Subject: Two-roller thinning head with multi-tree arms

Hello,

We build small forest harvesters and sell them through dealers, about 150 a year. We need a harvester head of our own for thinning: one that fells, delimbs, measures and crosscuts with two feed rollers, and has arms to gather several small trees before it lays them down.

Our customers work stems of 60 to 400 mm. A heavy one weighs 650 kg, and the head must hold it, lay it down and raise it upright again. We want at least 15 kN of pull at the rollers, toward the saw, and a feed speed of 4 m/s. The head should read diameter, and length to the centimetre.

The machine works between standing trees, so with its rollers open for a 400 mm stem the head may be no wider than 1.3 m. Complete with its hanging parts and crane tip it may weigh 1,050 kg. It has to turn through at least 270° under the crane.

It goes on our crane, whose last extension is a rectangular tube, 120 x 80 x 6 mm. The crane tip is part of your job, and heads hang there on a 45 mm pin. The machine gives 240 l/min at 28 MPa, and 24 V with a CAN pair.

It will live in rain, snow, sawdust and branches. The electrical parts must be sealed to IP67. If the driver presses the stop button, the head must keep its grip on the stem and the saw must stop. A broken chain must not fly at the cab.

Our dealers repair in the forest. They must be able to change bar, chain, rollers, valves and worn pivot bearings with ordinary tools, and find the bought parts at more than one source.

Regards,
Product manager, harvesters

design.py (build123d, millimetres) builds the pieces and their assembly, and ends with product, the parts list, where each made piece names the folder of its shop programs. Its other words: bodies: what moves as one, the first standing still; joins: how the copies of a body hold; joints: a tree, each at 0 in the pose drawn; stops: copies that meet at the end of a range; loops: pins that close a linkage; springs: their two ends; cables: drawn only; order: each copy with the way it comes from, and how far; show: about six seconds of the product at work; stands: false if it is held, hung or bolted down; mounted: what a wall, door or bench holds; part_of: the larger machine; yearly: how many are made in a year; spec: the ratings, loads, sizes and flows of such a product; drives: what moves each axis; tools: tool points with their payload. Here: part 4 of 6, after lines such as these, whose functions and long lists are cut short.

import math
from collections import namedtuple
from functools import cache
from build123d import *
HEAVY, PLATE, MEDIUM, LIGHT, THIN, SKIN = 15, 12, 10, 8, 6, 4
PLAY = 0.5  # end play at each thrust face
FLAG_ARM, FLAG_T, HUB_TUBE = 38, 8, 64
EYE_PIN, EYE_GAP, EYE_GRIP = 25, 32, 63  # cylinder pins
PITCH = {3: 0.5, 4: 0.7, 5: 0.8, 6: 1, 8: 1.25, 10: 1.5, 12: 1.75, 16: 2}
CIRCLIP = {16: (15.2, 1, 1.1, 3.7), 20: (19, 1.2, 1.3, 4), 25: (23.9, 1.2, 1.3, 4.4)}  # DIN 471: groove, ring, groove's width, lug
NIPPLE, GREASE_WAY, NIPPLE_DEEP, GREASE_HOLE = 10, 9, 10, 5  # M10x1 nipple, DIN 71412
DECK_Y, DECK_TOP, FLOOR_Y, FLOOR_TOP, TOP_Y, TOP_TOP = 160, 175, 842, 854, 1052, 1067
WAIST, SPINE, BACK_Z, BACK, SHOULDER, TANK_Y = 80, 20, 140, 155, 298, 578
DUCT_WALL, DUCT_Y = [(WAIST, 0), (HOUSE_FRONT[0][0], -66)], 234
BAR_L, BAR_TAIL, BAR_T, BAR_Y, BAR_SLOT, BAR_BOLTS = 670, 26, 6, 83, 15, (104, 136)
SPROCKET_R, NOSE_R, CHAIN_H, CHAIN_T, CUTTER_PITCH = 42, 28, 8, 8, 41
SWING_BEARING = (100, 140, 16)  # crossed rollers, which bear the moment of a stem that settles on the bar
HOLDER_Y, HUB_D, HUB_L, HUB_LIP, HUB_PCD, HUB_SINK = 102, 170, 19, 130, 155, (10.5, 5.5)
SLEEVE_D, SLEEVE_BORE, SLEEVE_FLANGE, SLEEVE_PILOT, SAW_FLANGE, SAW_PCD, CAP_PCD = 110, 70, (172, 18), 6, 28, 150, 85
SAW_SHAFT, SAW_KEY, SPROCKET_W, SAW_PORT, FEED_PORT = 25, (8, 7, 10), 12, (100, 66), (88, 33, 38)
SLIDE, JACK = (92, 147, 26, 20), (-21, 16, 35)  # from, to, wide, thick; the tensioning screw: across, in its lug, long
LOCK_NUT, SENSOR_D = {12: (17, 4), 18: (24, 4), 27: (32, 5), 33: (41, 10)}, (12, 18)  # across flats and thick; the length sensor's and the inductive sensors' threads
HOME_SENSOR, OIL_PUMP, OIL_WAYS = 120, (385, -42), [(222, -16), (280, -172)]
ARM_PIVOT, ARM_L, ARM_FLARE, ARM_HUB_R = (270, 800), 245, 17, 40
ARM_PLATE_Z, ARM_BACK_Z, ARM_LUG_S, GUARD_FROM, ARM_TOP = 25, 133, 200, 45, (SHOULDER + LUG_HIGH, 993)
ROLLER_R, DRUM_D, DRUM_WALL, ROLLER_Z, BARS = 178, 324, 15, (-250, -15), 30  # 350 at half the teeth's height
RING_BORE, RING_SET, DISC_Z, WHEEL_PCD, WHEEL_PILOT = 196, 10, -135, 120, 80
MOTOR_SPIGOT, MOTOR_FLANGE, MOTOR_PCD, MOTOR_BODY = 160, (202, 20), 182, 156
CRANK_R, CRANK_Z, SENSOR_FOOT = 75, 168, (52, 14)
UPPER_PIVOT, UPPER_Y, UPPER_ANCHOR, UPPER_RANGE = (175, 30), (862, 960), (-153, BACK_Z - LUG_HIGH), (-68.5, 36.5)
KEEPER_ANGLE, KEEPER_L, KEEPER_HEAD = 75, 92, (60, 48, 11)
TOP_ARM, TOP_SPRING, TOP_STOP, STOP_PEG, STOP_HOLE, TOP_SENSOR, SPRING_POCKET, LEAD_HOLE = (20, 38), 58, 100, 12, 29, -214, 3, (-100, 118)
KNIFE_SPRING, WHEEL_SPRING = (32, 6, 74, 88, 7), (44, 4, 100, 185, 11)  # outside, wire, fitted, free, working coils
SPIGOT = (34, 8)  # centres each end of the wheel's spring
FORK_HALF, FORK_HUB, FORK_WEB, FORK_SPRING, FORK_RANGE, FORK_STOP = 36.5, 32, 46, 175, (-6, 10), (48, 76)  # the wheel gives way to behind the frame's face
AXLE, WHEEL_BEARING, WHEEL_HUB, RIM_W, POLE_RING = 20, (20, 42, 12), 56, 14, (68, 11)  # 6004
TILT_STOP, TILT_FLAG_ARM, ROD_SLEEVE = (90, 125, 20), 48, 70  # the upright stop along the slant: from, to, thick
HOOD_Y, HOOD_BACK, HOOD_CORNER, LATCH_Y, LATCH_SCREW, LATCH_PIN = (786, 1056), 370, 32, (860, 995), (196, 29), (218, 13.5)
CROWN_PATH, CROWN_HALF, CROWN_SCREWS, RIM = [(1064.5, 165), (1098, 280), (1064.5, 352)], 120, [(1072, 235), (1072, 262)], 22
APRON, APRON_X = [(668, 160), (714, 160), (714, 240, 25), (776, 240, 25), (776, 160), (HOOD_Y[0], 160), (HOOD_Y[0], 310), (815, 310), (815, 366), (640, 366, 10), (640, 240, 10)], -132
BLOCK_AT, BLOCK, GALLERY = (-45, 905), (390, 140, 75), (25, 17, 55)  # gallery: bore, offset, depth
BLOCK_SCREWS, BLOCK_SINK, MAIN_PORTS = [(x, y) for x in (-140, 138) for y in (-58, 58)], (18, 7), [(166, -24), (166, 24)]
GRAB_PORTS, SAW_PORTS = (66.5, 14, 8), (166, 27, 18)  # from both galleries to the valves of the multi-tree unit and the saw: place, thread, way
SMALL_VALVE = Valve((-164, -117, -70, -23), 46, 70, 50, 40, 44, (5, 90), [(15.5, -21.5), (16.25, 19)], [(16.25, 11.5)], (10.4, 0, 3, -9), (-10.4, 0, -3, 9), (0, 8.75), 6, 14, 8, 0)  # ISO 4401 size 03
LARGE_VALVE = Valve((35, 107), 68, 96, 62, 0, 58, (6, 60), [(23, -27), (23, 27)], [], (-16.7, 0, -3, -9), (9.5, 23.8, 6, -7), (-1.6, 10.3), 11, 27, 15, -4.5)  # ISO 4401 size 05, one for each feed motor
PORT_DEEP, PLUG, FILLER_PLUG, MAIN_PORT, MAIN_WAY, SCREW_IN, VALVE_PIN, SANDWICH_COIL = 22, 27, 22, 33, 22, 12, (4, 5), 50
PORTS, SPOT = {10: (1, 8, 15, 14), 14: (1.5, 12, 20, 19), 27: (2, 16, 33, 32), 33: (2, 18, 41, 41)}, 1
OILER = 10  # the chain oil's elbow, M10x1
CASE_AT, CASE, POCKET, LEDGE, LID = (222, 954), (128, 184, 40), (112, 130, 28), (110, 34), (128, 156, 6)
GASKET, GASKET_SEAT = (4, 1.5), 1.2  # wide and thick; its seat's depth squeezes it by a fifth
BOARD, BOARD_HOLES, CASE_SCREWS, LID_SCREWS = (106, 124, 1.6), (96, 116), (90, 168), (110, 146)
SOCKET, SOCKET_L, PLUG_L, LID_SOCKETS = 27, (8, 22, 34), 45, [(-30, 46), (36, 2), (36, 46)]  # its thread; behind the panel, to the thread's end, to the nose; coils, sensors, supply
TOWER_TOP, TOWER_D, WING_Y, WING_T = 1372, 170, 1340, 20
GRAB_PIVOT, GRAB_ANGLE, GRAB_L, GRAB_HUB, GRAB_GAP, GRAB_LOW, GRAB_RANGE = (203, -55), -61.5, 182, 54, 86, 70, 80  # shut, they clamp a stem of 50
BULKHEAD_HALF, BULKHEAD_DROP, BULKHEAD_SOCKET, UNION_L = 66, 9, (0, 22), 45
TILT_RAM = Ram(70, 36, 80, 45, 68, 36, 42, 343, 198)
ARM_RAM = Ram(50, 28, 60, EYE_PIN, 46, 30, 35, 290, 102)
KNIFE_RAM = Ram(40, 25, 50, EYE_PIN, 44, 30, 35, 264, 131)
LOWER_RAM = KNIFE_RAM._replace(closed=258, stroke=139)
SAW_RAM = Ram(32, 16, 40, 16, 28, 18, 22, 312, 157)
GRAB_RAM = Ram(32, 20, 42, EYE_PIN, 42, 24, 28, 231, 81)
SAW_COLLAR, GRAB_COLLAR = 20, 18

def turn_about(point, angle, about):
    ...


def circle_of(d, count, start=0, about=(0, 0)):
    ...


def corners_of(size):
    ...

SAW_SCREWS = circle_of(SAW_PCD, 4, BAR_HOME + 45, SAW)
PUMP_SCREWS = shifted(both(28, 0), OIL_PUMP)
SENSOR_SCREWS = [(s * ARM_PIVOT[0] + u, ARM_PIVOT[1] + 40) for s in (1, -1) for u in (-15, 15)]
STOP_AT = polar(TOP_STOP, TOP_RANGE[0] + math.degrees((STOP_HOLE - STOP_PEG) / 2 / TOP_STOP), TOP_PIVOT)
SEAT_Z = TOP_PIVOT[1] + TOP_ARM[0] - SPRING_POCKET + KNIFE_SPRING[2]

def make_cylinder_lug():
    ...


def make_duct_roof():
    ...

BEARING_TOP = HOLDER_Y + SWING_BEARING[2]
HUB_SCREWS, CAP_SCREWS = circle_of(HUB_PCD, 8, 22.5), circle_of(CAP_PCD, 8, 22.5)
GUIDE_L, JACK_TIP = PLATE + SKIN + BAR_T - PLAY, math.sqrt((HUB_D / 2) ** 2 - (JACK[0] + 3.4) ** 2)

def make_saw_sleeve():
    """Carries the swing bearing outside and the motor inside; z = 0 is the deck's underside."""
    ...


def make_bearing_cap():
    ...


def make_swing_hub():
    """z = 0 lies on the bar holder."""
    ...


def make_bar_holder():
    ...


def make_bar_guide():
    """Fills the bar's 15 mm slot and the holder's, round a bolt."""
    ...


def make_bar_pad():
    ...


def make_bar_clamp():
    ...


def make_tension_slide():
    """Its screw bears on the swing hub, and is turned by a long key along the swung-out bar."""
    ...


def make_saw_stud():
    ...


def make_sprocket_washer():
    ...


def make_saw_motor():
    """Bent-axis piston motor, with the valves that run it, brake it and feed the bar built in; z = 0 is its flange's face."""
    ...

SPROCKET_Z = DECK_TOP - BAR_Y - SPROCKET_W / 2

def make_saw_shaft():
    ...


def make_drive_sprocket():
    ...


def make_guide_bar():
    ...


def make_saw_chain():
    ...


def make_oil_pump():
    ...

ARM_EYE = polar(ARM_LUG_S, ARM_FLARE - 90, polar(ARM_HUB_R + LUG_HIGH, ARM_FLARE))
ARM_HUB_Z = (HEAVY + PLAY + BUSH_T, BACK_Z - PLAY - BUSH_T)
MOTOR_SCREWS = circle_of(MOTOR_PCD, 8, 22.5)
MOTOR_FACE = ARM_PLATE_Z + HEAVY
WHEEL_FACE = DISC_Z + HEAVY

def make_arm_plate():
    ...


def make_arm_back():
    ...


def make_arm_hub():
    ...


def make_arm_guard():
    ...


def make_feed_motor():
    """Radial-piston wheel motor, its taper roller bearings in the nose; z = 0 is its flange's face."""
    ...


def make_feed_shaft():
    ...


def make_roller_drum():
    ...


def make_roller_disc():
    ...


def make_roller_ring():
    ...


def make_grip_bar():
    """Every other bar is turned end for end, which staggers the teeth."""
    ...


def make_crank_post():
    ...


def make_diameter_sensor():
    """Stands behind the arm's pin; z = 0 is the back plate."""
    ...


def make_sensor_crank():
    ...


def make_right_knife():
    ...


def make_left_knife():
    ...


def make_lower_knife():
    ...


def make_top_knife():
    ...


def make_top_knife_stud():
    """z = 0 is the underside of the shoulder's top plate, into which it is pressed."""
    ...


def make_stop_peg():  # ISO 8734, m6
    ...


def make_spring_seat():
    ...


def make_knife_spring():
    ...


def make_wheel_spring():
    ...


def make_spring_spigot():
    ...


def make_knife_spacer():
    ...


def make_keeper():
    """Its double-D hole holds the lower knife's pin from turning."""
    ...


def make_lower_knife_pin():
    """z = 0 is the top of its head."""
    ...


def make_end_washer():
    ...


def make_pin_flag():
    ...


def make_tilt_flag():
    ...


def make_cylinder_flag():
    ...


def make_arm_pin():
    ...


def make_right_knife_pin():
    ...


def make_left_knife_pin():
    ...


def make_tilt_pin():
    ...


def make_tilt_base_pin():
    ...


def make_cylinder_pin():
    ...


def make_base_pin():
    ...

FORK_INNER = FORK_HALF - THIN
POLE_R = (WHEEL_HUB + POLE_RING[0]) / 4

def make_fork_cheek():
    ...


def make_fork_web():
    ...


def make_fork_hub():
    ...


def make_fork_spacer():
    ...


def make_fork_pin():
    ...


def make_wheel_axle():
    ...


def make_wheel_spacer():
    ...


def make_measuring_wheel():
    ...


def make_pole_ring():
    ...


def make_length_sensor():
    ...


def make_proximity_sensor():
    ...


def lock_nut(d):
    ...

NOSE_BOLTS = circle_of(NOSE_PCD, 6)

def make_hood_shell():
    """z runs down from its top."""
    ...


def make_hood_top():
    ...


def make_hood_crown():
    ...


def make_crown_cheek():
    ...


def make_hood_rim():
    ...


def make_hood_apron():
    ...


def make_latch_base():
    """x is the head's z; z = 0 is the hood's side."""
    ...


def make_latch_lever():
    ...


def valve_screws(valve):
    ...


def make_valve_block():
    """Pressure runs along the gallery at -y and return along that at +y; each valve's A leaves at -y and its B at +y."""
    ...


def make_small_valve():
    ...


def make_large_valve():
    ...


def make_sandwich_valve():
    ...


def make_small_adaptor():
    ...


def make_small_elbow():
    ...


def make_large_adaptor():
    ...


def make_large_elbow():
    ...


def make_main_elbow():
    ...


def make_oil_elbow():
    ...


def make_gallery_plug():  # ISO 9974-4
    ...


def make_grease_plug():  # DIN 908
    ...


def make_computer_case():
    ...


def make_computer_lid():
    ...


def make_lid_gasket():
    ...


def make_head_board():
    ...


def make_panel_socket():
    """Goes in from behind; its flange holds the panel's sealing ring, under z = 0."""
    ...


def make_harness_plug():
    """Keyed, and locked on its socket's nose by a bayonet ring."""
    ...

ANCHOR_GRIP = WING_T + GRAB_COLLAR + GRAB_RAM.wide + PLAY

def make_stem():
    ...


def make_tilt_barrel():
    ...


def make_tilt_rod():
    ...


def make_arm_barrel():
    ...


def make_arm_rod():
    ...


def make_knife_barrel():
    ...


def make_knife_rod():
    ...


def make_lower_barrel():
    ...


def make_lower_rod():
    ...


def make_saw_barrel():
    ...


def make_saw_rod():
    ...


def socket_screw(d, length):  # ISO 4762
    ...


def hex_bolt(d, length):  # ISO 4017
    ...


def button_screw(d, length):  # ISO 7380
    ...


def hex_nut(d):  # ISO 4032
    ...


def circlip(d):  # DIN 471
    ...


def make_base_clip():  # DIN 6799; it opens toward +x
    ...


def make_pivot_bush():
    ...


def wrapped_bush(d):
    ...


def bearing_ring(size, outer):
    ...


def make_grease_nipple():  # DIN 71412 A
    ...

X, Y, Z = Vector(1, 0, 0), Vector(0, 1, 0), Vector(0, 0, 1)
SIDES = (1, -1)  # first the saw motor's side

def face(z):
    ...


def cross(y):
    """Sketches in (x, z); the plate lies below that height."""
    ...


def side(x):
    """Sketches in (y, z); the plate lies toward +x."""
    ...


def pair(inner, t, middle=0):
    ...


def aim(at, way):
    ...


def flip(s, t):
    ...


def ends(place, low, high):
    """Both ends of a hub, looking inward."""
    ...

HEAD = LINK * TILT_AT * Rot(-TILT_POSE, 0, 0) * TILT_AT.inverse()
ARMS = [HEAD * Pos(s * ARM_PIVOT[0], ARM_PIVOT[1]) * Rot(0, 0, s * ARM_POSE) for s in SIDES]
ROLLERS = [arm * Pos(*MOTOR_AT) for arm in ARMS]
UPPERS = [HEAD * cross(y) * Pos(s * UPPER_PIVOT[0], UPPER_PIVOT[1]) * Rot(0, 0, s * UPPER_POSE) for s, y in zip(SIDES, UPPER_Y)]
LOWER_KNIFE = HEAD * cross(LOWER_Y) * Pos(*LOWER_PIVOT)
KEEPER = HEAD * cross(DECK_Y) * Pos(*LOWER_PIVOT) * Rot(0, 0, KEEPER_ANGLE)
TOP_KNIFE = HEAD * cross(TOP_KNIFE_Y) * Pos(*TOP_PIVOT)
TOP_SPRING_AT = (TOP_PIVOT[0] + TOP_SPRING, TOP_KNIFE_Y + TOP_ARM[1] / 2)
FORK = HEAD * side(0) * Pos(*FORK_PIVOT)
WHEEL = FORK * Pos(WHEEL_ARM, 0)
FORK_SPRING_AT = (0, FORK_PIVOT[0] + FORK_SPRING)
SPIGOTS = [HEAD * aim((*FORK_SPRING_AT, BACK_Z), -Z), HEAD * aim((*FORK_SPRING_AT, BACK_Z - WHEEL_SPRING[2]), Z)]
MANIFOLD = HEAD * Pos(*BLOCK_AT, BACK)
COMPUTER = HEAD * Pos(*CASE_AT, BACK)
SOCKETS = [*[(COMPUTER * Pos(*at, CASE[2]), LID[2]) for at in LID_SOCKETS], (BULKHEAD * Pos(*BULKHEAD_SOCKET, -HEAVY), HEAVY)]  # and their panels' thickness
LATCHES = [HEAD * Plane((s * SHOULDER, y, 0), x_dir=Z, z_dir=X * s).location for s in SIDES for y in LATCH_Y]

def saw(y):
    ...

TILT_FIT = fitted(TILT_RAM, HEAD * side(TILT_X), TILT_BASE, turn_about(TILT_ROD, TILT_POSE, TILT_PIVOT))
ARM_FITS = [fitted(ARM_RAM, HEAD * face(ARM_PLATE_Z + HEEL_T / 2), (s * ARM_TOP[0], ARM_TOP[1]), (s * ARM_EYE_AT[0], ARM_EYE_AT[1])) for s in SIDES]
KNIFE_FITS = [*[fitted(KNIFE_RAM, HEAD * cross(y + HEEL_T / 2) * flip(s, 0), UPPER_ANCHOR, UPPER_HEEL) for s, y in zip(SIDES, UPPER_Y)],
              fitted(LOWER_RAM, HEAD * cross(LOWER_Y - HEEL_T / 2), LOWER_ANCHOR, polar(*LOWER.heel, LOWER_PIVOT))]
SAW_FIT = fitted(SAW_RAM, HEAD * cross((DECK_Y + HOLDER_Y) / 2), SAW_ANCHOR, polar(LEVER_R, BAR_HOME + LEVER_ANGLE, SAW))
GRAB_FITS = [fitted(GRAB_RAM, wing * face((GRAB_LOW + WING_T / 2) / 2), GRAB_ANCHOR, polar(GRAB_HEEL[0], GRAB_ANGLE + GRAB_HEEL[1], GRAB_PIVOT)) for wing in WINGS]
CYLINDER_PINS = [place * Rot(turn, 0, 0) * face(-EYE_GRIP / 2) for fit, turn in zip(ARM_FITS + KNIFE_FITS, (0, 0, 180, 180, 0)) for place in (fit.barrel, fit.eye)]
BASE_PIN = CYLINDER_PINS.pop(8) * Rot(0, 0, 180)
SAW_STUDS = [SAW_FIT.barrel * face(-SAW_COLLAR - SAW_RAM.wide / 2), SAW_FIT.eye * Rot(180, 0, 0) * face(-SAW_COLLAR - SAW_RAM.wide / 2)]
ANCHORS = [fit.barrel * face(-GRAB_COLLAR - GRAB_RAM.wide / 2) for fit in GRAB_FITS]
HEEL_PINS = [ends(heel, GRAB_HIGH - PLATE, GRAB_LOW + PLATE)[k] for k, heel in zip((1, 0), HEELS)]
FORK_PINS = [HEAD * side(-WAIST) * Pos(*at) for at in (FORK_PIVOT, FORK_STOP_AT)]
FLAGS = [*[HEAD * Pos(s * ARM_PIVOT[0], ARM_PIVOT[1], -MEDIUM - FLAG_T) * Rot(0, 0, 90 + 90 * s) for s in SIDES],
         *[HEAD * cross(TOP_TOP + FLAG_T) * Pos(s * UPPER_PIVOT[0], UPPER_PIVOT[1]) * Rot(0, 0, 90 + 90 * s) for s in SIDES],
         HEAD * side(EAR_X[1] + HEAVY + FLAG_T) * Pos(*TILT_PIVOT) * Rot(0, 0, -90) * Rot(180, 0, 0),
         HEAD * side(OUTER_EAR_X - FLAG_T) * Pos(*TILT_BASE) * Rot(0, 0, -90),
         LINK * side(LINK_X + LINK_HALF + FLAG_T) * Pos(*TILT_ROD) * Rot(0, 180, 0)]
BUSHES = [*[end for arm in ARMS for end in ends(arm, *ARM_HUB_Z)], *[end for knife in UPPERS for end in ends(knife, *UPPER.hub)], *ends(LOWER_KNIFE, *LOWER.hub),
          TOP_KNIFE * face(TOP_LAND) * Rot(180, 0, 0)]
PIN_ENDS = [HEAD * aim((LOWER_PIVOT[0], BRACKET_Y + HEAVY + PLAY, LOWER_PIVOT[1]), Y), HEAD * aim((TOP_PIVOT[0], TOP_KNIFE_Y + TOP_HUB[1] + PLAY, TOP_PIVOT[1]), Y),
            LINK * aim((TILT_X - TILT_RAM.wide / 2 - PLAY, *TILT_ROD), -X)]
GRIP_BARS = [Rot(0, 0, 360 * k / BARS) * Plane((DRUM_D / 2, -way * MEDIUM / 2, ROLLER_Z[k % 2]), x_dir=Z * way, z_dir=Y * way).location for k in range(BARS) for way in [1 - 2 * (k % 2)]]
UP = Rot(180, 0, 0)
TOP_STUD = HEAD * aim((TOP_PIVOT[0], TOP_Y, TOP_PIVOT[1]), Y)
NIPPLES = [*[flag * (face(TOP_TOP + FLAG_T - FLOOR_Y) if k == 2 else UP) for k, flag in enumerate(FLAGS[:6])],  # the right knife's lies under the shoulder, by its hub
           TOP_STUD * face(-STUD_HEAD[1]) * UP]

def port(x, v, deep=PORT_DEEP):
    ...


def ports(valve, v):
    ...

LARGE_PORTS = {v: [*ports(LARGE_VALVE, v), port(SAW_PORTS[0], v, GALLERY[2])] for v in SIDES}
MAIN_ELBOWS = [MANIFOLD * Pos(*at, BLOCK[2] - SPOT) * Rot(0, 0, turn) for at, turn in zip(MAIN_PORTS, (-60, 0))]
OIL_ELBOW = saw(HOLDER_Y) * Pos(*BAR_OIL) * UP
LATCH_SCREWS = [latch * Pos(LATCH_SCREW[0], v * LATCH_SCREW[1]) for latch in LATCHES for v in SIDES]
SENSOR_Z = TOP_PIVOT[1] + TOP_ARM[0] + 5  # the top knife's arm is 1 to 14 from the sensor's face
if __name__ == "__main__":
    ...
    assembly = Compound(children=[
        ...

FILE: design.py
        HEAD * cross(DUCT_Y + THIN) * make_duct_roof(),  # Duct roof-1

        saw(DECK_Y) * make_saw_sleeve(),  # Saw sleeve-1
        saw(DECK_TOP) * make_saw_motor(),  # Saw motor-1
        saw(DECK_TOP) * make_saw_shaft(),  # Saw shaft-1
        *[HEAD * cross(DECK_TOP + SAW_FLANGE) * Pos(*at) * UP * socket_screw(10, 60) for at in SAW_SCREWS],  # Saw motor screw
        saw(BEARING_TOP) * bearing_ring(SWING_BEARING, False),  # Swing bearing inner ring-1
        saw(BEARING_TOP) * bearing_ring(SWING_BEARING, True),  # Swing bearing outer ring-1
        saw(HOLDER_Y) * make_bearing_cap(),  # Bearing cap-1
        *[saw(HOLDER_Y - THIN) * Pos(*at) * button_screw(6, 16) for at in CAP_SCREWS],  # Bearing cap screw
        saw(HOLDER_Y) * make_swing_hub(),  # Swing hub-1
        saw(HOLDER_Y) * make_bar_holder(),  # Bar holder-1
        *[saw(HOLDER_Y + HUB_L - HUB_SINK[1]) * Pos(*at) * UP * socket_screw(6, 25) for at in HUB_SCREWS],  # Holder screw
        *[stud * make_saw_stud() for stud in SAW_STUDS],  # Saw stud
        *[stud * face(SAW_COLLAR + SAW_RAM.wide + PLAY + 0.05) * circlip(16) for stud in SAW_STUDS],  # Circlip 16
        SAW_FIT.barrel * make_saw_barrel(),  # Saw barrel-1
        SAW_FIT.rod * make_saw_rod(),  # Saw rod-1
        saw(HOLDER_Y + SLIDE[3]) * make_tension_slide(),  # Tension slide-1
        saw(HOLDER_Y + SLIDE[3] / 2) * aim((JACK_TIP + JACK[2], JACK[0], 0), X) * socket_screw(8, JACK[2]),  # Tension bolt-1
        *[saw(HOLDER_Y) * Pos(along, 0) * make_bar_guide() for along in BAR_BOLTS],  # Bar guide
        OIL_ELBOW * make_oil_elbow(),  # Oil elbow-1
        saw(HOLDER_Y - PLATE) * make_bar_pad(),  # Bar pad-1
        saw(BAR_Y + BAR_T / 2) * make_guide_bar(),  # Guide bar-1

        saw(BAR_Y + CHAIN_T / 2) * make_saw_chain(),  # Saw chain-1
        saw(BAR_Y - BAR_T / 2) * make_bar_clamp(),  # Bar clamp-1
        *[saw(BAR_Y - BAR_T / 2 - LIGHT) * Pos(along, 0) * hex_bolt(12, 50) for along in BAR_BOLTS],  # Bar bolt
        saw(BAR_Y + SPROCKET_W / 2) * make_drive_sprocket(),  # Drive sprocket-1
        saw(BAR_Y - SPROCKET_W / 2) * make_sprocket_washer(),  # Sprocket washer-1
        saw(BAR_Y - SPROCKET_W / 2 - 5) * socket_screw(8, 20),  # Sprocket screw-1
        saw(HOLDER_Y + SLIDE[3] + 4) * Pos(HOME_SENSOR, 0) * UP * make_proximity_sensor(),  # Proximity sensor-1
        saw(DECK_TOP) * Pos(HOME_SENSOR, 0) * UP * lock_nut(SENSOR_D[1]),  # Sensor nut-1
        HEAD * cross(DECK_TOP) * Pos(*OIL_PUMP) * UP * make_oil_pump(),  # Oil pump-1
        *[HEAD * cross(DECK_TOP + 6) * Pos(*at) * UP * socket_screw(6, 16) for at in PUMP_SCREWS],  # Pump screw

        *[arm * face(ARM_PLATE_Z) * flip(s, HEAVY) * make_arm_plate() for s, arm in zip(SIDES, ARMS)],  # Arm plate
        *[arm * face(ARM_BACK_Z - PLATE) * make_arm_back() for arm in ARMS],  # Arm back
        *[arm * face(ARM_HUB_Z[0]) * make_arm_hub() for arm in ARMS],  # Arm hub
        *[arm * face(MOTOR_FACE) * make_arm_guard() for arm in ARMS],  # Arm guard
        *[arm * Pos(s * ARM_EYE[0], ARM_EYE[1], MOTOR_FACE + EYE_GAP) * Rot(0, 0, s * (ARM_FLARE - 90)) * make_cylinder_lug() for s, arm in zip(SIDES, ARMS)],  # Cylinder lug
        *[arm * Pos(0, -CRANK_R, ARM_BACK_Z) * make_crank_post() for arm in ARMS],  # Crank post
        *[HEAD * Pos(s * ARM_PIVOT[0], ARM_PIVOT[1], BACK) * make_diameter_sensor() for s in SIDES],  # Diameter sensor
        *[arm * face(BACK) * make_sensor_crank() for arm in ARMS],  # Sensor crank
        *[HEAD * Pos(*at, BACK + 6) * socket_screw(6, 16) for at in SENSOR_SCREWS],  # Sensor screw
        *[roller * face(MOTOR_FACE) * make_feed_motor() for roller in ROLLERS],  # Feed motor
        *[roller * face(MOTOR_FACE) * make_feed_shaft() for roller in ROLLERS],  # Feed shaft
        *[roller * Pos(*at, MOTOR_FACE + MOTOR_FLANGE[1]) * socket_screw(12, 35) for roller in ROLLERS for at in MOTOR_SCREWS],  # Motor screw
        *[roller * face(ROLLER_Z[0]) * make_roller_drum() for roller in ROLLERS],  # Roller drum
        *[roller * face(DISC_Z) * make_roller_disc() for roller in ROLLERS],  # Roller disc
        *[roller * face(ROLLER_Z[0] + RING_SET) * make_roller_ring() for roller in ROLLERS],  # Roller ring
        *[roller * bar * make_grip_bar() for roller in ROLLERS for bar in GRIP_BARS],  # Grip bar
        *[roller * Pos(*at, DISC_Z) * UP * socket_screw(12, 30) for roller in ROLLERS for at in circle_of(WHEEL_PCD, 10, 18)],  # Roller bolt
        *[fit.barrel * make_arm_barrel() for fit in ARM_FITS],  # Arm barrel
        *[fit.rod * make_arm_rod() for fit in ARM_FITS],  # Arm rod

        UPPERS[0] * make_right_knife(),  # Right knife-1
        UPPERS[1] * make_left_knife(),  # Left knife-1
        LOWER_KNIFE * make_lower_knife(),  # Lower knife-1
        TOP_KNIFE * make_top_knife(),  # Top knife-1
        *[HEAD * aim((s * UPPER_PIVOT[0], y, UPPER_PIVOT[1]), Y * -s) * make_knife_spacer() for s, y in zip(SIDES, (TOP_Y, FLOOR_TOP))],  # Knife spacer
        *[fit.barrel * make_knife_barrel() for fit in KNIFE_FITS[:2]],  # Knife barrel
        *[fit.rod * make_knife_rod() for fit in KNIFE_FITS[:2]],  # Knife rod
        KNIFE_FITS[2].barrel * make_lower_barrel(),  # Lower barrel-1
        KNIFE_FITS[2].rod * make_lower_rod(),  # Lower rod-1
        KEEPER * make_keeper(),  # Keeper-1
        KEEPER * face(KEEPER_HEAD[2]) * UP * make_lower_knife_pin(),  # Lower knife pin-1
        KEEPER * face(KEEPER_HEAD[2]) * make_grease_plug(),  # Grease plug-1
        KEEPER * Pos(KEEPER_L, 0, LIGHT) * socket_screw(12, 20),  # Keeper screw-1
        TOP_STUD * make_top_knife_stud(),  # Top knife stud-1
        HEAD * aim((STOP_AT[0], TOP_Y, STOP_AT[1]), Y) * make_stop_peg(),  # Stop peg-1
        HEAD * Pos(0, TOP_TOP, SEAT_Z) * make_spring_seat(),  # Spring seat-1
        HEAD * Pos(TOP_SENSOR, TOP_SPRING_AT[1], SENSOR_Z) * make_proximity_sensor(),  # Proximity sensor-2
        HEAD * Pos(TOP_SENSOR, TOP_SPRING_AT[1], SEAT_Z + PLATE) * lock_nut(SENSOR_D[1]),  # Sensor nut-2
        HEAD * Pos(*TOP_SPRING_AT, SEAT_Z - KNIFE_SPRING[2]) * make_knife_spring(),  # Knife spring-1
        HEAD * Pos(*FORK_SPRING_AT, BACK_Z - WHEEL_SPRING[2]) * make_wheel_spring(),  # Wheel spring-1
        HEAD * aim((*TOP_SPRING_AT, SEAT_Z), -Z) * socket_screw(12, 12),  # Spring guide-1
        *[place * make_spring_spigot() for place in SPIGOTS],  # Spring spigot
        *[place * face(SPIGOT[1]) * socket_screw(12, 20) for place in SPIGOTS],  # Spigot screw
        *[flag * make_arm_pin() for flag in FLAGS[:2]],  # Arm pin
        FLAGS[2] * make_right_knife_pin(),  # Right knife pin-1
        FLAGS[3] * make_left_knife_pin(),  # Left knife pin-1
        FLAGS[4] * make_tilt_pin(),  # Tilt pin-1
        FLAGS[5] * make_tilt_base_pin(),  # Tilt base pin-1
        *[flag * make_pin_flag() for flag in FLAGS[:4]],  # Pin flag
        FLAGS[4] * make_tilt_flag(),  # Tilt flag-1
        *[flag * make_cylinder_flag() for flag in FLAGS[5:]],  # Cylinder flag
        *[flag * Pos(FLAG_ARM, 0) * UP * hex_bolt(12, 30) for flag in FLAGS[:2]],  # Arm flag bolt
        *[flag * Pos(FLAG_ARM if k < 2 else TILT_FLAG_ARM, 0) * UP * hex_bolt(12, 20) for k, flag in enumerate(FLAGS[2:])],  # Flag bolt
        *[place * make_grease_nipple() for place in NIPPLES],  # Grease nipple
        *[bush * make_pivot_bush() for bush in BUSHES],  # Pivot bush
        *[end * make_end_washer() for end in PIN_ENDS],  # End washer
        *[end * face(6) * hex_bolt(12, 25) for end in PIN_ENDS],  # End bolt
        *[pin * make_cylinder_pin() for pin in CYLINDER_PINS],  # Cylinder pin
        *[pin * face(EYE_GRIP + 0.05) * circlip(25) for pin in CYLINDER_PINS],  # Circlip 25
        BASE_PIN * make_base_pin(),  # Base pin-1
        BASE_PIN * face(EYE_GRIP + 0.03) * make_base_clip(),  # Base clip-1
        *[pin * face(GRAB_GAP + 2 * PLATE + PLAY + 0.05) * circlip(25) for pin in HEEL_PINS],  # Circlip 25
        *[anchor * face(ANCHOR_GRIP - WING_T + 0.05) * circlip(25) for anchor in ANCHORS],  # Circlip 25
        TILT_FIT.barrel * make_tilt_barrel(),  # Tilt barrel-1
        TILT_FIT.rod * make_tilt_rod(),  # Tilt rod-1

        *[FORK * face(z) * make_fork_cheek() for z in (FORK_INNER, -FORK_HALF)],  # Fork cheek
        HEAD * Pos(*FORK_SPRING_AT, BACK_Z - WHEEL_SPRING[2] - PLATE) * Rot(0, 0, 90) * make_fork_web(),  # Fork web-1
        FORK * face(-FORK_HALF) * make_fork_hub(),  # Fork hub-1
        *[end * wrapped_bush(AXLE) for end in ends(FORK, -FORK_HALF, FORK_HALF)],  # Fork bush
        *[end * make_fork_spacer() for end in ends(FORK, SPINE - WAIST, WAIST - SPINE)],  # Fork spacer
        *[pin * make_fork_pin() for pin in FORK_PINS],  # Fork pin
        *[pin * face(2 * WAIST + PLAY + 0.05) * circlip(20) for pin in FORK_PINS],  # Circlip 20
        WHEEL * face(-FORK_HALF) * make_wheel_axle(),  # Wheel axle-1
        WHEEL * face(FORK_HALF + PLAY + 0.05) * circlip(20),  # Circlip 20-3
        WHEEL * make_measuring_wheel(),  # Measuring wheel-1
        *[WHEEL * face((k - 2.5) * WHEEL_BEARING[2]) * make_wheel_spacer() for k in (0, 2, 4)],  # Wheel spacer
        *[WHEEL * face((k - 2.5) * WHEEL_BEARING[2]) * bearing_ring(WHEEL_BEARING, False) for k in (1, 3)],  # Wheel bearing inner ring
        *[WHEEL * face((k - 2.5) * WHEEL_BEARING[2]) * bearing_ring(WHEEL_BEARING, True) for k in (1, 3)],  # Wheel bearing outer ring
        WHEEL * face(RIM_W / 2) * make_pole_ring(),  # Pole ring-1
        WHEEL * Pos(0, POLE_R, 1.5 * WHEEL_BEARING[2] + 1) * make_length_sensor(),  # Length sensor-1
        WHEEL * Pos(0, POLE_R, FORK_HALF) * lock_nut(SENSOR_D[0]),  # Length sensor nut-1

        MANIFOLD * make_valve_block(),  # Valve block-1
        *[MANIFOLD * Pos(*at, BLOCK[2] - BLOCK_SINK[1]) * socket_screw(10, 80) for at in BLOCK_SCREWS],  # Block screw
        *[MANIFOLD * Pos(x, 0, BLOCK[2]) * make_sandwich_valve() for x in SMALL_VALVE.at[:3]],  # Reducing valve
        MANIFOLD * Pos(SMALL_VALVE.at[3], 0, BLOCK[2]) * make_sandwich_valve(),  # Tilt relief valve-1
        *[MANIFOLD * Pos(x, 0, BLOCK[2] + SMALL_VALVE.base) * make_small_valve() for x in SMALL_VALVE.at],  # Small valve
        *[MANIFOLD * Pos(x, 0, BLOCK[2]) * make_large_valve() for x in LARGE_VALVE.at],  # Large valve
        *[MANIFOLD * Pos(*at, BLOCK[2] + SMALL_VALVE.screw[1] - SCREW_IN) * socket_screw(*SMALL_VALVE.screw) for at in valve_screws(SMALL_VALVE)],  # Small valve screw
        *[MANIFOLD * Pos(*at, BLOCK[2] + LARGE_VALVE.screw[1] - SCREW_IN) * socket_screw(*LARGE_VALVE.screw) for at in valve_screws(LARGE_VALVE)],  # Large valve screw
        *[place * make_small_adaptor() for place in [*ports(SMALL_VALVE, -1), *[port(GRAB_PORTS[0], v, GALLERY[2]) for v in SIDES]]],  # Small adaptor
        *[place * make_small_elbow() for place in ports(SMALL_VALVE, 1)],  # Small elbow
        *[place * make_large_adaptor() for place in LARGE_PORTS[-1]],  # Large adaptor
        *[place * make_large_elbow() for place in LARGE_PORTS[1]],  # Large elbow
        *[elbow * make_main_elbow() for elbow in MAIN_ELBOWS],  # Main elbow
        *[MANIFOLD * aim((u * (BLOCK[0] / 2 - SPOT), v * GALLERY[1], BLOCK[2] - GALLERY[2]), X * u) * make_gallery_plug() for u in SIDES for v in SIDES],  # Screw plug
        COMPUTER * make_computer_case(),  # Computer case-1
        COMPUTER * face(CASE[2] - POCKET[2]) * make_head_board(),  # Head board-1
        *[COMPUTER * Pos(*at, CASE[2] - POCKET[2] + BOARD[2]) * socket_screw(3, 8) for at in corners_of(BOARD_HOLES)],  # Board screw
        COMPUTER * face(CASE[2] - GASKET_SEAT) * make_lid_gasket(),  # Lid gasket-1
        COMPUTER * face(CASE[2]) * make_computer_lid(),  # Computer lid-1
        *[COMPUTER * Pos(*at, CASE[2] + LID[2]) * socket_screw(4, 16) for at in corners_of(LID_SCREWS)],  # Lid screw
        *[place * make_panel_socket() for place, _ in SOCKETS],  # Panel socket
        *[place * face(t) * lock_nut(SOCKET) for place, t in SOCKETS],  # Socket nut
        *[place * make_harness_plug() for place, _ in SOCKETS],  # Harness plug
        *[COMPUTER * Pos(*at, CASE[2]) * socket_screw(6, 50) for at in corners_of(CASE_SCREWS)],  # Case screw

        HEAD * cross(HOOD_Y[1]) * make_hood_shell(),  # Hood shell-1
        HEAD * cross(HOOD_Y[1] + SKIN) * make_hood_top(),  # Hood top-1
        HEAD * side(-CROWN_HALF) * make_hood_crown(),  # Hood crown-1
        *[HEAD * place * make_crown_cheek() for place in pair(CROWN_HALF, SKIN)],  # Crown cheek
        *[HEAD * aim((s * (CROWN_HALF + SKIN), *at), X * s) * socket_screw(6, 8) for s in SIDES for at in CROWN_SCREWS],  # Crown screw
        *[HEAD * place * make_hood_rim() for place in pair(SHOULDER, PLATE)],  # Hood rim
        HEAD * side(APRON_X) * make_hood_apron(),  # Hood apron-1
        *[latch * make_latch_base() for latch in LATCHES],  # Latch base
        *[latch * make_latch_lever() for latch in LATCHES],  # Latch lever
        *[place * face(2.5) * button_screw(6, 12) for place in LATCH_SCREWS],  # Latch screw
        *[place * face(-SKIN) * UP * hex_nut(6) for place in LATCH_SCREWS],  # Latch nut
        HEAD * make_stem(),  # Stem-1
    ])


# ---------------------------------------------------------------- the product

STEEL = "structural steel S355"
WEAR, ALLOY, ALUMINIUM = "wear steel 450 HB", "alloy steel 42CrMo4", "aluminium 6061-T6"  # the alloy steel comes quenched and tempered, as bar and as castings
BLACK, SLATE, RED, PALE, GREY, ZINC = "#262b31 paint", "#46525e paint", "#d0182b paint", "#b4b7b2 paint", "#8c908c paint", "zinc steel"


def made(material, finish, names):
    return {name: {"folder": name.lower().replace(" ", "_"), "material": material, "finish": finish} for name in names.split(", ")}


def unit(what, finish, grams=None, threads=(), material="steel", **more):
    return {"bought": what, "material": material, "finish": finish, **({"grams": grams} if grams else {}), **({"threads": list(threads)} if threads else {}), **more}


def thread(male, d, start, end, pitch=None, at=(0, 0)):
    return {"male": male, "d": d, "pitch": pitch or PITCH[d], "from": [*at, start], "to": [*at, end]}


def fitting(what, d):
    pitch, stud, *_ = PORTS[d]
    return unit(f"{what} M{d}x{pitch}, ISO 9974 stud with captive NBR sealing ring, 400 bar", ZINC, threads=[thread(True, d, 0, -stud, pitch)])


def cylinder(name, ram):
    what = f"hydraulic cylinder {ram.bore}/{ram.rod} x {ram.stroke}, greased, bushed eyes for {ram.pin} mm pins, 280 bar"
    return {f"{name} barrel": unit(what, BLACK), f"{name} rod": unit(what, "chrome", material="steel, hard chromed")}


def shaft_circlip(d):
    groove, t, wide, _ = CIRCLIP[d]
    return unit(f"shaft circlip DIN 471 {d} x {t}, groove {groove} x {wide}", "blackened spring steel", material="spring steel", **({"flexible": True} if t < 2 else {}))


def copies(text):
    """'Pin 1-3 5, Flag' stands for Pin-1, Pin-2, Pin-3, Pin-5 and Flag-1; a number that belongs to the name is followed by a colon."""
    found = []
    for entry in text.split(", "):
        name, _, numbers = entry.rpartition(":") if ":" in entry else (entry.rstrip("0123456789- "), "", entry[len(entry.rstrip("0123456789- ")):])
        for span in numbers.split() or ["1"]:
            found += [f"{name}-{k}" for k in range(int(span.split("-")[0]), int(span.split("-")[-1]) + 1)]
    return found


def joined(how, base, others):
    return [[other, copies(base)[0], how] for other in copies(others)]


def paired(how, firsts, seconds):
    return [[a, b, how] for a, b in zip(copies(firsts), copies(seconds), strict=True)]


def spot(place, *point):
    return [round(c, 3) for c in (place * Pos(*point) if point else place).position]


def heading(place, way=Z):
    return [round(c, 6) for c in (place * Pos(way)).position - place.position]


def hinge(name, on, moves, place, span=None, way=Z, **more):
    return {"name": name, "type": "hinge", "on": on, "moves": moves, "at": spot(place), "axis": heading(place, way), **({"range": [round(v, 2) for v in span]} if span else {}), **more}


def linkage(name, on, fit, swing):
    """A cylinder swings on its base's pin, and its rod slides."""
    return [hinge(f"{name} cylinder", on, f"{name} barrel", fit.barrel, (-swing, swing)),
            {"name": f"{name} stroke", "type": "slide", "on": f"{name} barrel", "moves": f"{name} rod", "at": spot(fit.rod, fit.ram.neck + 20, 0, 0), "axis": heading(fit.barrel, X),
             "range": [round(-fit.out, 2), round(fit.ram.stroke - fit.out, 2)]}]


def drive(joint, by, rated, peak, speed):
    return {"joint": joint, "by": copies(by), "rated": rated, "peak": peak, "speed": speed}


def ram_drive(joint, by, ram, mpa, pivot, base, eye, angles, speed, pulls=False):
    """Rated at the cylinder's shortest lever in the joint's range, peak at its longest; the seals take 5%."""
    force = 0.95 * mpa * math.pi / 4 * (ram.bore ** 2 - pulls * ram.rod ** 2)
    eyes = [Vector(*turn_about(eye, angles[0] + (angles[1] - angles[0]) * k / 20, pivot)) for k in range(21)]
    torques = [force * abs((at - Vector(*pivot)).cross((at - Vector(*base)).normalized()).Z) / 1000 for at in eyes]
    return drive(joint, by, math.floor(min(torques) / 10) * 10, math.floor(max(torques) / 10) * 10, speed)


def put(names, place=None, *moves):
    """The moves lead from its place outward, in the frame given."""
    step = {"put": [names] if names.startswith("@") else copies(names)}
    if len(moves) == 1:
        step |= {"from": heading(place, moves[0].normalized()), "travel": round(moves[0].length, 1)}
    elif moves:
        step["path"] = [heading(place, move) for move in moves]
    return step


def group(name, *steps):
    return {"group": name, "steps": list(steps)}


def built(name, steps, place, *moves):
    return [group(name, *steps), put(f"@{name}", place, *moves)]


HANDS = ("right", "left")
# name, the body of its base, the body that it moves, how it lies, its copies
CYLINDERS = [("tilt", "frame", "link", TILT_FIT, "Tilt", 1), ("saw", "frame", "bar", SAW_FIT, "Saw", 1),
             *[(f"{hand} arm", "frame", f"{hand} arm", fit, "Arm", k) for k, (hand, fit) in enumerate(zip(HANDS, ARM_FITS), 1)],
             *[(f"{hand} knife", "frame", f"{hand} knife", fit, "Knife", k) for k, (hand, fit) in enumerate(zip(HANDS, KNIFE_FITS), 1)],
             ("lower knife", "frame", "lower knife", KNIFE_FITS[2], "Lower", 1),
             *[(f"{hand} grab", "link", f"{hand} grab", fit, "Grab", k) for k, (hand, fit) in enumerate(zip(HANDS, GRAB_FITS), 1)]]

ROTATOR, SWING_UNIT = "rotator, hydraulic vane motor 2.5 kNm, 280 bar, flange mounted", "swing damper link with friction brakes, 45 mm pins"
FEED_MOTOR = "radial-piston wheel motor 400 cm3, 280 bar, with cross-port relief valves"
SAW_MOTOR = "bent-axis piston saw motor 19 cm3, 9000 rpm, with built-in start, brake-relief, anti-cavitation and bar-feed valves and speed sensor, coil 24 V 0.8 A"
DIAMETER_SENSOR, HANGER_UNIT = "Hall angle sensor 24 V, 0.5 to 4.5 V, with crank, IP69K", "sprung hose hanger with snap hook and band clamp"
LATCH, SLEW_RING = "heavy toggle latch 150 x 78, wire bail, zinc steel", "sealed crossed-roller bearing RB 10016, 100 x 140 x 16, static moment 2.9 kNm"
CONNECTOR = "sealed round connector, shell 27, keyed inserts of 4 to 26 ways, 25 A and 7.5 A contacts, IP67"

PIECES = {
    **made(STEEL, GREY, "Crane cheek, Crane eye, Boom end, Boom collar, Boom pin, Hose arm, Cheek web, Bulkhead cheek, Bulkhead"),
    **made(STEEL, "#d5dbd8 paint", "Boom cap"),
    **made(STEEL, RED, "Link side, Link foot, Link doubler, Tilt hub, Rod sleeve, Outer strap, Inner strap, Link nose, Box floor, Box side, Box lid, Lid stay, Guard rail, Hose hook, "
                       "Hood shell, Hood top, Hood crown, Crown cheek, Hood rim, Hood apron"),
    **made(STEEL, BLACK, "Tower, Wing plate, Stem saddle, Grab hub, Grab plate, Grab web, Grab finger, Cowl, Cowl end, Cowl cheek, Back plate, Spine side, Tank lid, Pivot pad, Shoulder floor, "
                         "Shoulder top, Shoulder side, Shoulder cap, Knife rib, Pocket cover, Cylinder lug, Latch hook, Knife bracket, Bracket web, Cylinder guard, Hose guard, Hose guard cheek, "
                         "Tilt ear, Tilt stop, Outer ear, Inner ear, Saw deck, Saw floor, Saw wall, Back wall, Plate spacer, House front, House back, House roof, Roof post, Duct wall, "
                         "Duct roof, Home stop, Spring seat, Clamp post, Anchor boss, Keeper, Arm plate, Arm back, Arm hub, Arm guard, Crank post, Roller drum, Roller disc, Roller ring, Fork cheek, Fork web, Fork hub"),
    **made(WEAR, SLATE, "End plate"),
    **made(WEAR, BLACK, "Face plate, Chain shield, Chain catcher, Grip bar, Bar holder, Knife rest, Knife stop"),
    **made(ALLOY, PALE, "Right knife, Left knife, Lower knife, Top knife"),
    **made(ALLOY, "ground steel", "Arm pin, Right knife pin, Left knife pin, Tilt pin, Tilt base pin, Lower knife pin, Top knife stud, Tilt stud, Saw stud, "
                                  "Cylinder pin, Base pin, Grab pin, Anchor pin, Fork pin, Wheel axle, Measuring wheel"),
    **made(STEEL, "steel", "Pin flag, Tilt flag, Cylinder flag, Saw sleeve, Swing hub"),
    **made(STEEL, ZINC, "Tilt spacer, Knife spacer, Finger sleeve, Heel sleeve, Fork spacer, Wheel spacer, Spring spigot, End washer, Sprocket washer, Bearing cap, Bar guide, Bar pad, Bar clamp, Tension slide, Valve block"),
    **made(ALUMINIUM, "black anodised aluminium", "Computer case, Computer lid"),
    **made("rubber NBR", "black rubber", "Lid gasket"),
    **made("spring steel", "blackened spring steel", "Knife spring, Wheel spring"),
    **made("FR4", "green", "Head board"),
    # Screws of M8 and over are class 10.9 and the rotator's 12.9, at 330 N m; every screw goes in with thread locker
    **{name: {"bought": size} for name, size in {
        "Swing cap screw": "ISO4762 M12x30", "Lid bolt": "ISO4017 M8x20", "Rotator bolt": "ISO4762 M16x220", "Cowl bolt": "ISO4017 M8x16", "Hose arm bolt": "ISO4017 M8x12", "Grab valve screw": "ISO4762 M8x20",
        "Cover screw": "ISO7380 M6x10", "End plate screw": "ISO4762 M10x25", "Roof bolt": "ISO4017 M10x25", "Saw motor screw": "ISO4762 M10x60", "Holder screw": "ISO4762 M6x25",
        "Tension bolt": "ISO4762 M8x35", "Bearing cap screw": "ISO7380 M6x16", "Bar bolt": "ISO4017 M12x50", "Sprocket screw": "ISO4762 M8x20", "Pump screw": "ISO4762 M6x16", "Sensor screw": "ISO4762 M6x16",
        "Motor screw": "ISO4762 M12x35", "Roller bolt": "ISO4762 M12x30", "Keeper screw": "ISO4762 M12x20", "Spring guide": "ISO4762 M12x12", "Flag bolt": "ISO4017 M12x20",
        "Arm flag bolt": "ISO4017 M12x30", "Spigot screw": "ISO4762 M12x20", "End bolt": "ISO4017 M12x25", "Block screw": "ISO4762 M10x80", "Small valve screw": "ISO4762 M5x90", "Large valve screw": "ISO4762 M6x60", "Board screw": "ISO4762 M3x8",
        "Lid screw": "ISO4762 M4x16", "Case screw": "ISO4762 M6x50", "Latch screw": "ISO7380 M6x12", "Latch nut": "ISO4032 M6", "Cowl nut": "ISO4032 M8", "Crown screw": "ISO4762 M6x8",
        "Clamp bolt": "ISO4017 M10x25", "Wheel bearing inner ring": "BEARING 6004", "Wheel bearing outer ring": "BEARING 6004"}.items()},
    **{f"Circlip {d}": shaft_circlip(d) for d in CIRCLIP},
    "Base clip": unit("E-clip DIN 6799 19, groove 19 x 1.8", "blackened spring steel", material="spring steel"),
    **cylinder("Tilt", TILT_RAM), **cylinder("Arm", ARM_RAM), **cylinder("Knife", KNIFE_RAM), **cylinder("Lower", LOWER_RAM), **cylinder("Saw", SAW_RAM), **cylinder("Grab", GRAB_RAM),
    "Swing link": unit(SWING_UNIT, "#181b1f paint"),
    "Link brake plate": unit(SWING_UNIT, ZINC),
    "Rotator brake plate": unit(SWING_UNIT, ZINC),
    "Brake lining": unit(SWING_UNIT, "#33302c plastic", material="phenolic laminate"),
    "Crane disc": unit(SWING_UNIT, ZINC),
    "Brake spring": unit("disc spring DIN 2093 B 90, 90 x 46 x 3.5, 6 high when free", "blackened spring steel", material="spring steel"),
    "Lower swing pin": unit(SWING_UNIT, "#181b1f paint", threads=[thread(False, 12, 207, 178)]),
    "Upper swing pin": unit(SWING_UNIT, "#181b1f paint", threads=[thread(False, 12, 175, 146)]),
    "Swing cap": unit(SWING_UNIT, "#181b1f paint"),
    "Rotator housing": unit(ROTATOR, "#181b1f paint", 34000),
    "Rotator shaft": unit(ROTATOR, "#181b1f paint", 14000, [thread(False, 16, 0, 20, at=at) for at in NOSE_BOLTS]),
    "Feed motor": unit(FEED_MOTOR, BLACK, 23000),
    "Feed shaft": unit(FEED_MOTOR, "steel", 9000, [thread(False, 12, WHEEL_FACE - MOTOR_FACE, WHEEL_FACE - MOTOR_FACE + 19, at=at) for at in circle_of(WHEEL_PCD, 10, 18)]),
    "Saw motor": unit(SAW_MOTOR, BLACK, 10000),
    "Saw shaft": unit(SAW_MOTOR, "steel", None, [thread(False, 8, SPROCKET_Z + SPROCKET_W - 0.5, SPROCKET_Z + SPROCKET_W - 22.5)]),
    "Drive sprocket": unit("harvester rim sprocket 0.404 inch, 13 teeth, 25 mm bore with keyway", "blackened steel"),
    "Guide bar": unit("harvester guide bar 67 cm, 0.404 inch, 2.0 mm gauge, 15 mm slot, with nose wheel", "#3a3d40 paint"),
    "Saw chain": unit("harvester saw chain 0.404 inch, 2.0 mm gauge", "blackened steel", 620),
    "Oil pump": unit("chain-oil metering pump 24 V 20 W, 20 bar", BLACK, 700),
    "Swing bearing inner ring": unit(SLEW_RING, "steel", 400),
    "Swing bearing outer ring": unit(SLEW_RING, "steel", 430),
    "Small valve": unit("proportional 4/3 spool valve ISO 4401-03, work ports to tank in neutral, 60 l/min, 315 bar, two coils 24 V 0.8 A", "#30353b paint", 2000),
    "Large valve": unit("proportional 4/3 spool valve ISO 4401-05, 120 l/min, 315 bar, two coils 24 V 1.2 A", "#30353b paint", 5500),
    "Reducing valve": unit("sandwich valve ISO 4401-03: proportional pressure reducer 20 to 200 bar, with pilot-operated checks and 250 bar shock reliefs in both work ports, "
                           "60 l/min, coil 24 V 0.8 A", "#30353b paint", 1400),
    "Tilt relief valve": unit("sandwich counterbalance and relief valve for both work ports, with float valve, ISO 4401-03, 60 l/min, 315 bar, coil 24 V 0.8 A", "#30353b paint", 1400),
    "Grab valve": unit("4/3 spool valve in its own block, with pilot-operated checks in both work ports, 30 l/min, 315 bar, two coils 24 V 0.8 A", "#30353b paint", 2900),
    "Small adaptor": fitting("straight hose adaptor", SMALL_VALVE.thread),
    "Small elbow": fitting("adjustable hose elbow", SMALL_VALVE.thread),
    "Large adaptor": fitting("straight hose adaptor", LARGE_VALVE.thread),
    "Large elbow": fitting("long adjustable hose elbow", LARGE_VALVE.thread),
    "Main adaptor": unit("straight bulkhead union M33x2 for DN 20 hose, 400 bar", ZINC, threads=[thread(True, MAIN_PORT, 0, -UNION_L, 2)]),
    "Union nut": unit("lock nut M33x2, sold with the bulkhead union", ZINC, threads=[thread(False, MAIN_PORT, 0, LOCK_NUT[MAIN_PORT][1], 2)]),
    "Main elbow": fitting("adjustable hose elbow", MAIN_PORT),
    "Oil elbow": fitting("adjustable hose elbow", OILER),
    "Filler plug": unit("filler plug M22x1.5 with a breather that shuts when tipped", ZINC, 70, [thread(True, FILLER_PLUG, 0, -14, 1.5)]),
    "Large grommet": unit("rubber grommet for a 36 mm hole, 30 mm bore, 15 mm plate", "black rubber", material="rubber NBR"),
    "Small grommet": unit("rubber grommet for a 22 mm hole, 17 mm bore, 15 mm plate", "black rubber", material="rubber NBR"),
    "Bundle clamp": unit("rubber-lined hose-bundle clamp 98 mm with foot, 30 wide", ZINC, 450),
    "Stop peg": unit("hardened dowel pin ISO 8734, 12 m6 x 50", "ground steel", material="hardened steel"),
    "Screw plug": fitting("hexagon-socket screw plug", PLUG),

    "Grease plug": unit("screw plug DIN908 M10x1, steel, hexagon socket 5", ZINC, 7, [thread(True, NIPPLE, 0, -8, 1)]),
    "Grease nipple": unit("cone-headed grease nipple, straight, thread M10x1", ZINC, 6, [thread(True, NIPPLE, 0, -5.5, 1)]),
    "Pivot bush": unit("flanged aluminium-bronze bush 40 x 46 x 30, flange 58 x 2, with grease grooves; bore E7 as sold, H8 when pressed in", "bronze", material="aluminium bronze"),
    "Tilt bush": unit("flanged aluminium-bronze bush 60 x 70 x 50, flange 80 x 2, with grease grooves; bore E7 as sold, H8 when pressed in", "bronze", material="aluminium bronze"),
    "Grab bush": unit("wrapped composite bush 25 x 28 x 25", "tin-plated steel", 23),
    "Crane bush": unit("wrapped composite bush 45 x 50 x 40", "tin-plated steel", 110),
    "Fork bush": unit("wrapped composite bush 20 x 23 x 20", "tin-plated steel", 15),
    "Finger spring": unit("torsion spring, wire 5, 44 outside, 12 coils, 30 degrees of preload", ZINC, 240, material="spring steel"),
    "Diameter sensor": unit(DIAMETER_SENSOR, "aluminium", 320, material="aluminium"),
    "Sensor crank": unit(DIAMETER_SENSOR, ZINC, 90),
    "Proximity sensor": unit("long-range inductive sensor M18x1, 24 V, 0 to 10 V over 0 to 20 mm, IP69K", "stainless steel", 95, [thread(True, 18, 0, 84, 1)]),
    "Length sensor": unit("two-channel Hall speed sensor M12x1, 24 V, IP69K", "stainless steel", 25, [thread(True, 12, 0, 24, 1)]),
    "Sensor nut": unit("thin lock nut M18x1, sold with the sensor", "stainless steel", threads=[thread(False, 18, 0, 4, 1)]),
    "Length sensor nut": unit("thin lock nut M12x1, sold with the sensor", "stainless steel", threads=[thread(False, 12, 0, 4, 1)]),
    "Panel socket": unit(CONNECTOR, "nickel", 45, [thread(True, SOCKET, 0, SOCKET_L[1], 1.5)], "aluminium"),
    "Harness plug": unit(CONNECTOR, "black plastic", 55, material="aluminium"),
    "Socket nut": unit("thin lock nut M27x1.5, sold with the socket", "nickel", threads=[thread(False, SOCKET, 0, LOCK_NUT[SOCKET][1], 1.5)]),
    "Pole ring": unit("magnetic pole ring 56 x 68 x 11, 64 poles", "#2a2a2a plastic", 60),
    "Latch base": unit(LATCH, ZINC),
    "Latch lever": unit(LATCH, ZINC),
    "Snap hook": unit(HANGER_UNIT, ZINC),
    "Hanger sleeve": unit(HANGER_UNIT, "#1d2024 plastic", 450, material="spring steel in a woven sleeve"),
    "Band clamp": unit(HANGER_UNIT, ZINC),
    "Stem": unit("pine stem, 200 mm", "pine", material="pine", prop=True),
}

BODIES = {
    "crane": copies("Crane cheek 1-2"),
    "swing link": copies("Swing link, Link brake plate 1-2, Upper swing pin, Crane disc 1-2, Brake spring 3-4, Swing cap 2, Swing cap screw 2"),
    "rotator": copies("Rotator housing, Rotator brake plate 1-3, Brake lining 1-4, Brake spring 1-2, Lower swing pin, Swing cap 1, Swing cap screw 1"),
    "link": copies("Rotator shaft, Link side 1-2, Outer strap, Inner strap, Link nose, Link foot 1-2, Tilt hub, Tilt bush 1-2, Rod sleeve, Link doubler, Tilt stud, Box floor 1-2, Box side 1-2, Box lid 1-2, Lid stay 1-4, Lid bolt 1-4, Guard rail, "
                   "Hose hook, Snap hook, Hanger sleeve, Band clamp, Rotator bolt 1-6, Tower, Wing plate, Stem saddle, Grab hub 1-2, Grab bush 1-4, Anchor pin 1-2, Anchor boss 1-2, "
                   "Circlip 25: 16-17, Cowl, Cowl end, Cowl cheek 1-2, Cowl bolt 1-6, Cowl nut 1-2, Grab valve, Grab valve screw 1-2, Cylinder flag 2, Flag bolt 5, End washer 3, End bolt 3"),
    "frame": copies("Face plate, Back plate, Spine side 1-2, Tank lid, Pivot pad 1-2, Shoulder floor, Shoulder top, Knife rest, Knife stop, Shoulder side 1-2, Shoulder cap 1-2, Knife rib, Pocket cover 1-2, Cover screw 1-4, "
                    "Cylinder lug 1-10, Latch hook 1-4, Knife bracket, Bracket web, Cylinder guard, Hose guard, Hose guard cheek, Tilt ear 1-2, Tilt stop, Outer ear, Inner ear, "
                    "Large grommet, Small grommet 1-4, Clamp post, Bundle clamp, Clamp bolt, Reducing valve 1-3, Tilt relief valve, "
                    "Tilt spacer, Filler plug, Screw plug 1-4, Small elbow 1-5, Saw deck, Saw floor, Saw wall, Back wall, Chain catcher, Home stop, Plate spacer 1-9, Chain shield, End plate, "
                    "End plate screw 1-7, House front, House back, House roof, Roof post 1-4, Roof bolt 1-4, Duct wall, Duct roof, Saw sleeve, Saw motor, Saw motor screw 1-4, "
                    "Swing bearing inner ring, Bearing cap, Bearing cap screw 1-8, Saw stud 1, Circlip 16: 1, Proximity sensor 1-2, Sensor nut 1-2, Oil pump, Pump screw 1-2, Diameter sensor 1-2, Sensor screw 1-4, "
                    "Knife spacer 1-2, Keeper, Lower knife pin, Grease plug, Keeper screw, Top knife stud, Stop peg, Spring seat, Knife spring, Wheel spring, Spring guide, Arm pin 1-2, "
                    "Spring spigot 1, Spigot screw 1, Right knife pin, Left knife pin, Tilt pin, Tilt base pin, Pin flag 1-4, Tilt flag, Cylinder flag 1, Arm flag bolt 1-2, Flag bolt 1-4, "
                    "Grease nipple 1-7, End washer 1-2, End bolt 1-2, Cylinder pin 1 3 5 7, Base pin, Base clip, "
                    "Circlip 25: 5 7 9 11, Fork spacer 1-2, Fork pin 1-2, Circlip 20: 1-2, Valve block, Block screw 1-4, Small valve 1-4, Large valve 1-2, "
                    "Small valve screw 1-16, Large valve screw 1-8, Small adaptor 1-6, Large adaptor 1-3, Large elbow 1-3, Main elbow 1-2, Computer case, Head board, "
                    "Board screw 1-4, Lid gasket, Computer lid, Lid screw 1-4, Panel socket 1-3, Socket nut 1-3, Harness plug 1-3, Case screw 1-4, Hood shell, Hood top, Hood crown, Crown cheek 1-2, Crown screw 1-4, Hood rim 1-2, "
                    "Hood apron, Latch base 1-4, Latch lever 1-4, Latch screw 1-8, Latch nut 1-8"),
    "bar": copies("Swing bearing outer ring, Swing hub, Bar holder, Holder screw 1-8, Saw stud 2, Circlip 16: 2, Tension slide, Tension bolt, Bar guide 1-2, Oil elbow, Bar pad, "
                  "Guide bar, Saw chain, Bar clamp, Bar bolt 1-2"),
    "sprocket": copies("Saw shaft, Drive sprocket, Sprocket washer, Sprocket screw"),
    "lower knife": copies("Lower knife, Pivot bush 9-10, Cylinder pin 9, Circlip 25: 13"),
    "top knife": copies("Top knife, Pivot bush 11"),
    "fork": copies("Fork cheek 1-2, Fork web, Fork hub, Fork bush 1-2, Spring spigot 2, Spigot screw 2, Wheel axle, Circlip 20: 3, Wheel spacer 1-3, Wheel bearing inner ring 1-2, Length sensor, Length sensor nut"),
    "wheel": copies("Measuring wheel, Wheel bearing outer ring 1-2, Pole ring"),
    "stem": copies("Stem"),
    **{f"{name} {part}": copies(f"{kind} {part} {k}") for name, _, _, _, kind, k in CYLINDERS for part in ("barrel", "rod")},
}

# Fillet welds by MAG, dressed flush under discs and washers; bushes, bearings and the peg are pressed in, and the pole ring is bonded
JOINS = [
    *joined("weld", "Boom end", "Crane cheek 1-2, Boom collar, Boom cap 1-2"), *joined("weld", "Crane cheek 1", "Crane eye, Hose arm, Cheek web, Boom pin 1-2"),
    *joined("press", "Crane eye", "Crane bush 1-2"),
    *joined("weld", "Hose arm", "Crane cheek 2, Bulkhead cheek 1-2"), *joined("weld", "Bulkhead", "Bulkhead cheek 1-2"),
    *joined("weld", "Link side 1", "Outer strap, Inner strap, Link nose, Box floor 1, Link foot 1, Rod sleeve"),
    *joined("weld", "Link side 2", "Outer strap, Inner strap, Link nose, Box floor 2, Link foot 2, Rod sleeve, Link doubler"), *joined("weld", "Rod sleeve", "Link doubler"),
    *joined("weld", "Tilt hub", "Link foot 1-2, Outer strap, Inner strap"), *joined("press", "Tilt hub", "Tilt bush 1-2"),
    *paired("weld", "Box side 1-2", "Box floor 1-2"), *joined("weld", "Guard rail", "Box side 1-2"), *joined("weld", "Outer strap", "Hose hook"),
    *joined("weld", "Box lid 1", "Lid stay 1-2"), *joined("weld", "Box lid 2", "Lid stay 3-4"),
    *joined("linked", "Hose hook", "Snap hook"),  # the hanger swings on its hook as the bundle pulls it
    *joined("weld", "Wing plate", "Tower, Stem saddle, Grab hub 1-2, Anchor boss 1-2"), *joined("press", "Wing plate", "Anchor pin 1-2"),
    *joined("weld", "Cowl", "Cowl end, Cowl nut 1-2"), *paired("press", "Grab bush 1-4", "Grab hub 1 1 2 2"),
    *joined("weld", "Face plate", "Spine side 1-2, Tank lid, Pivot pad 1-2, Shoulder floor"), *joined("weld", "Tank lid", "Spine side 1-2, Back plate"),  # the tank's seams are oil-tight
    *joined("weld", "Back plate", "Spine side 1-2, Shoulder floor, Shoulder side 1-2, Shoulder top, Cylinder lug 1-4, Latch hook 1-4, Hose guard, Hose guard cheek, Tilt ear 1-2, Outer ear, Inner ear"),
    *joined("weld", "Tilt ear 2", "Clamp post"), *joined("weld", "Spine side 1", "Shoulder floor"), *joined("weld", "Spine side 2", "Shoulder floor"),
    *joined("weld", "Shoulder floor", "Knife rib, Shoulder side 1-2"), *joined("weld", "Shoulder top", "Knife rib, Shoulder side 1-2, Shoulder cap 1-2, Knife rest, Knife stop, Spring seat"),
    *joined("press", "Shoulder top", "Stop peg, Top knife stud"),
    *paired("weld", "Cylinder lug 5-8", "Shoulder side 1 1 2 2"), *joined("weld", "Cylinder guard", "Cylinder lug 9-10"), *joined("weld", "Tilt stop", "Tilt ear 1-2"),
    *joined("weld", "Saw deck", "Face plate, Back plate, Spine side 1-2, Bracket web, Cylinder guard, Saw wall, Back wall, Saw stud 1, Home stop, House front, House back, Roof post 1-4, Duct wall"),
    *joined("weld", "Knife bracket", "Spine side 2, Bracket web"), *joined("weld", "Duct wall", "Duct roof"),
    *joined("weld", "Saw floor", "Saw wall, Back wall, Plate spacer 1-9"), *joined("weld", "Chain shield", "Plate spacer 8-9"), *joined("weld", "Chain catcher", "Saw wall, Saw deck"),
    *joined("weld", "Bar holder", "Saw stud 2"), *joined("press", "Swing hub", "Swing bearing outer ring"), *joined("press", "Saw sleeve", "Swing bearing inner ring"),
    *joined("linked", "Guide bar", "Saw chain"),  # the chain runs in the bar's groove, driven by the sprocket at 40 m/s
    *paired("weld", "Pin flag 1-4, Tilt flag, Cylinder flag 1-2", "Arm pin 1-2, Right knife pin, Left knife pin, Tilt pin, Tilt base pin, Tilt stud"),
    *paired("press", "Pivot bush 1-11", "Arm hub 1 1 2 2, Right knife 1 1, Left knife 1 1, Lower knife 1 1, Top knife"),
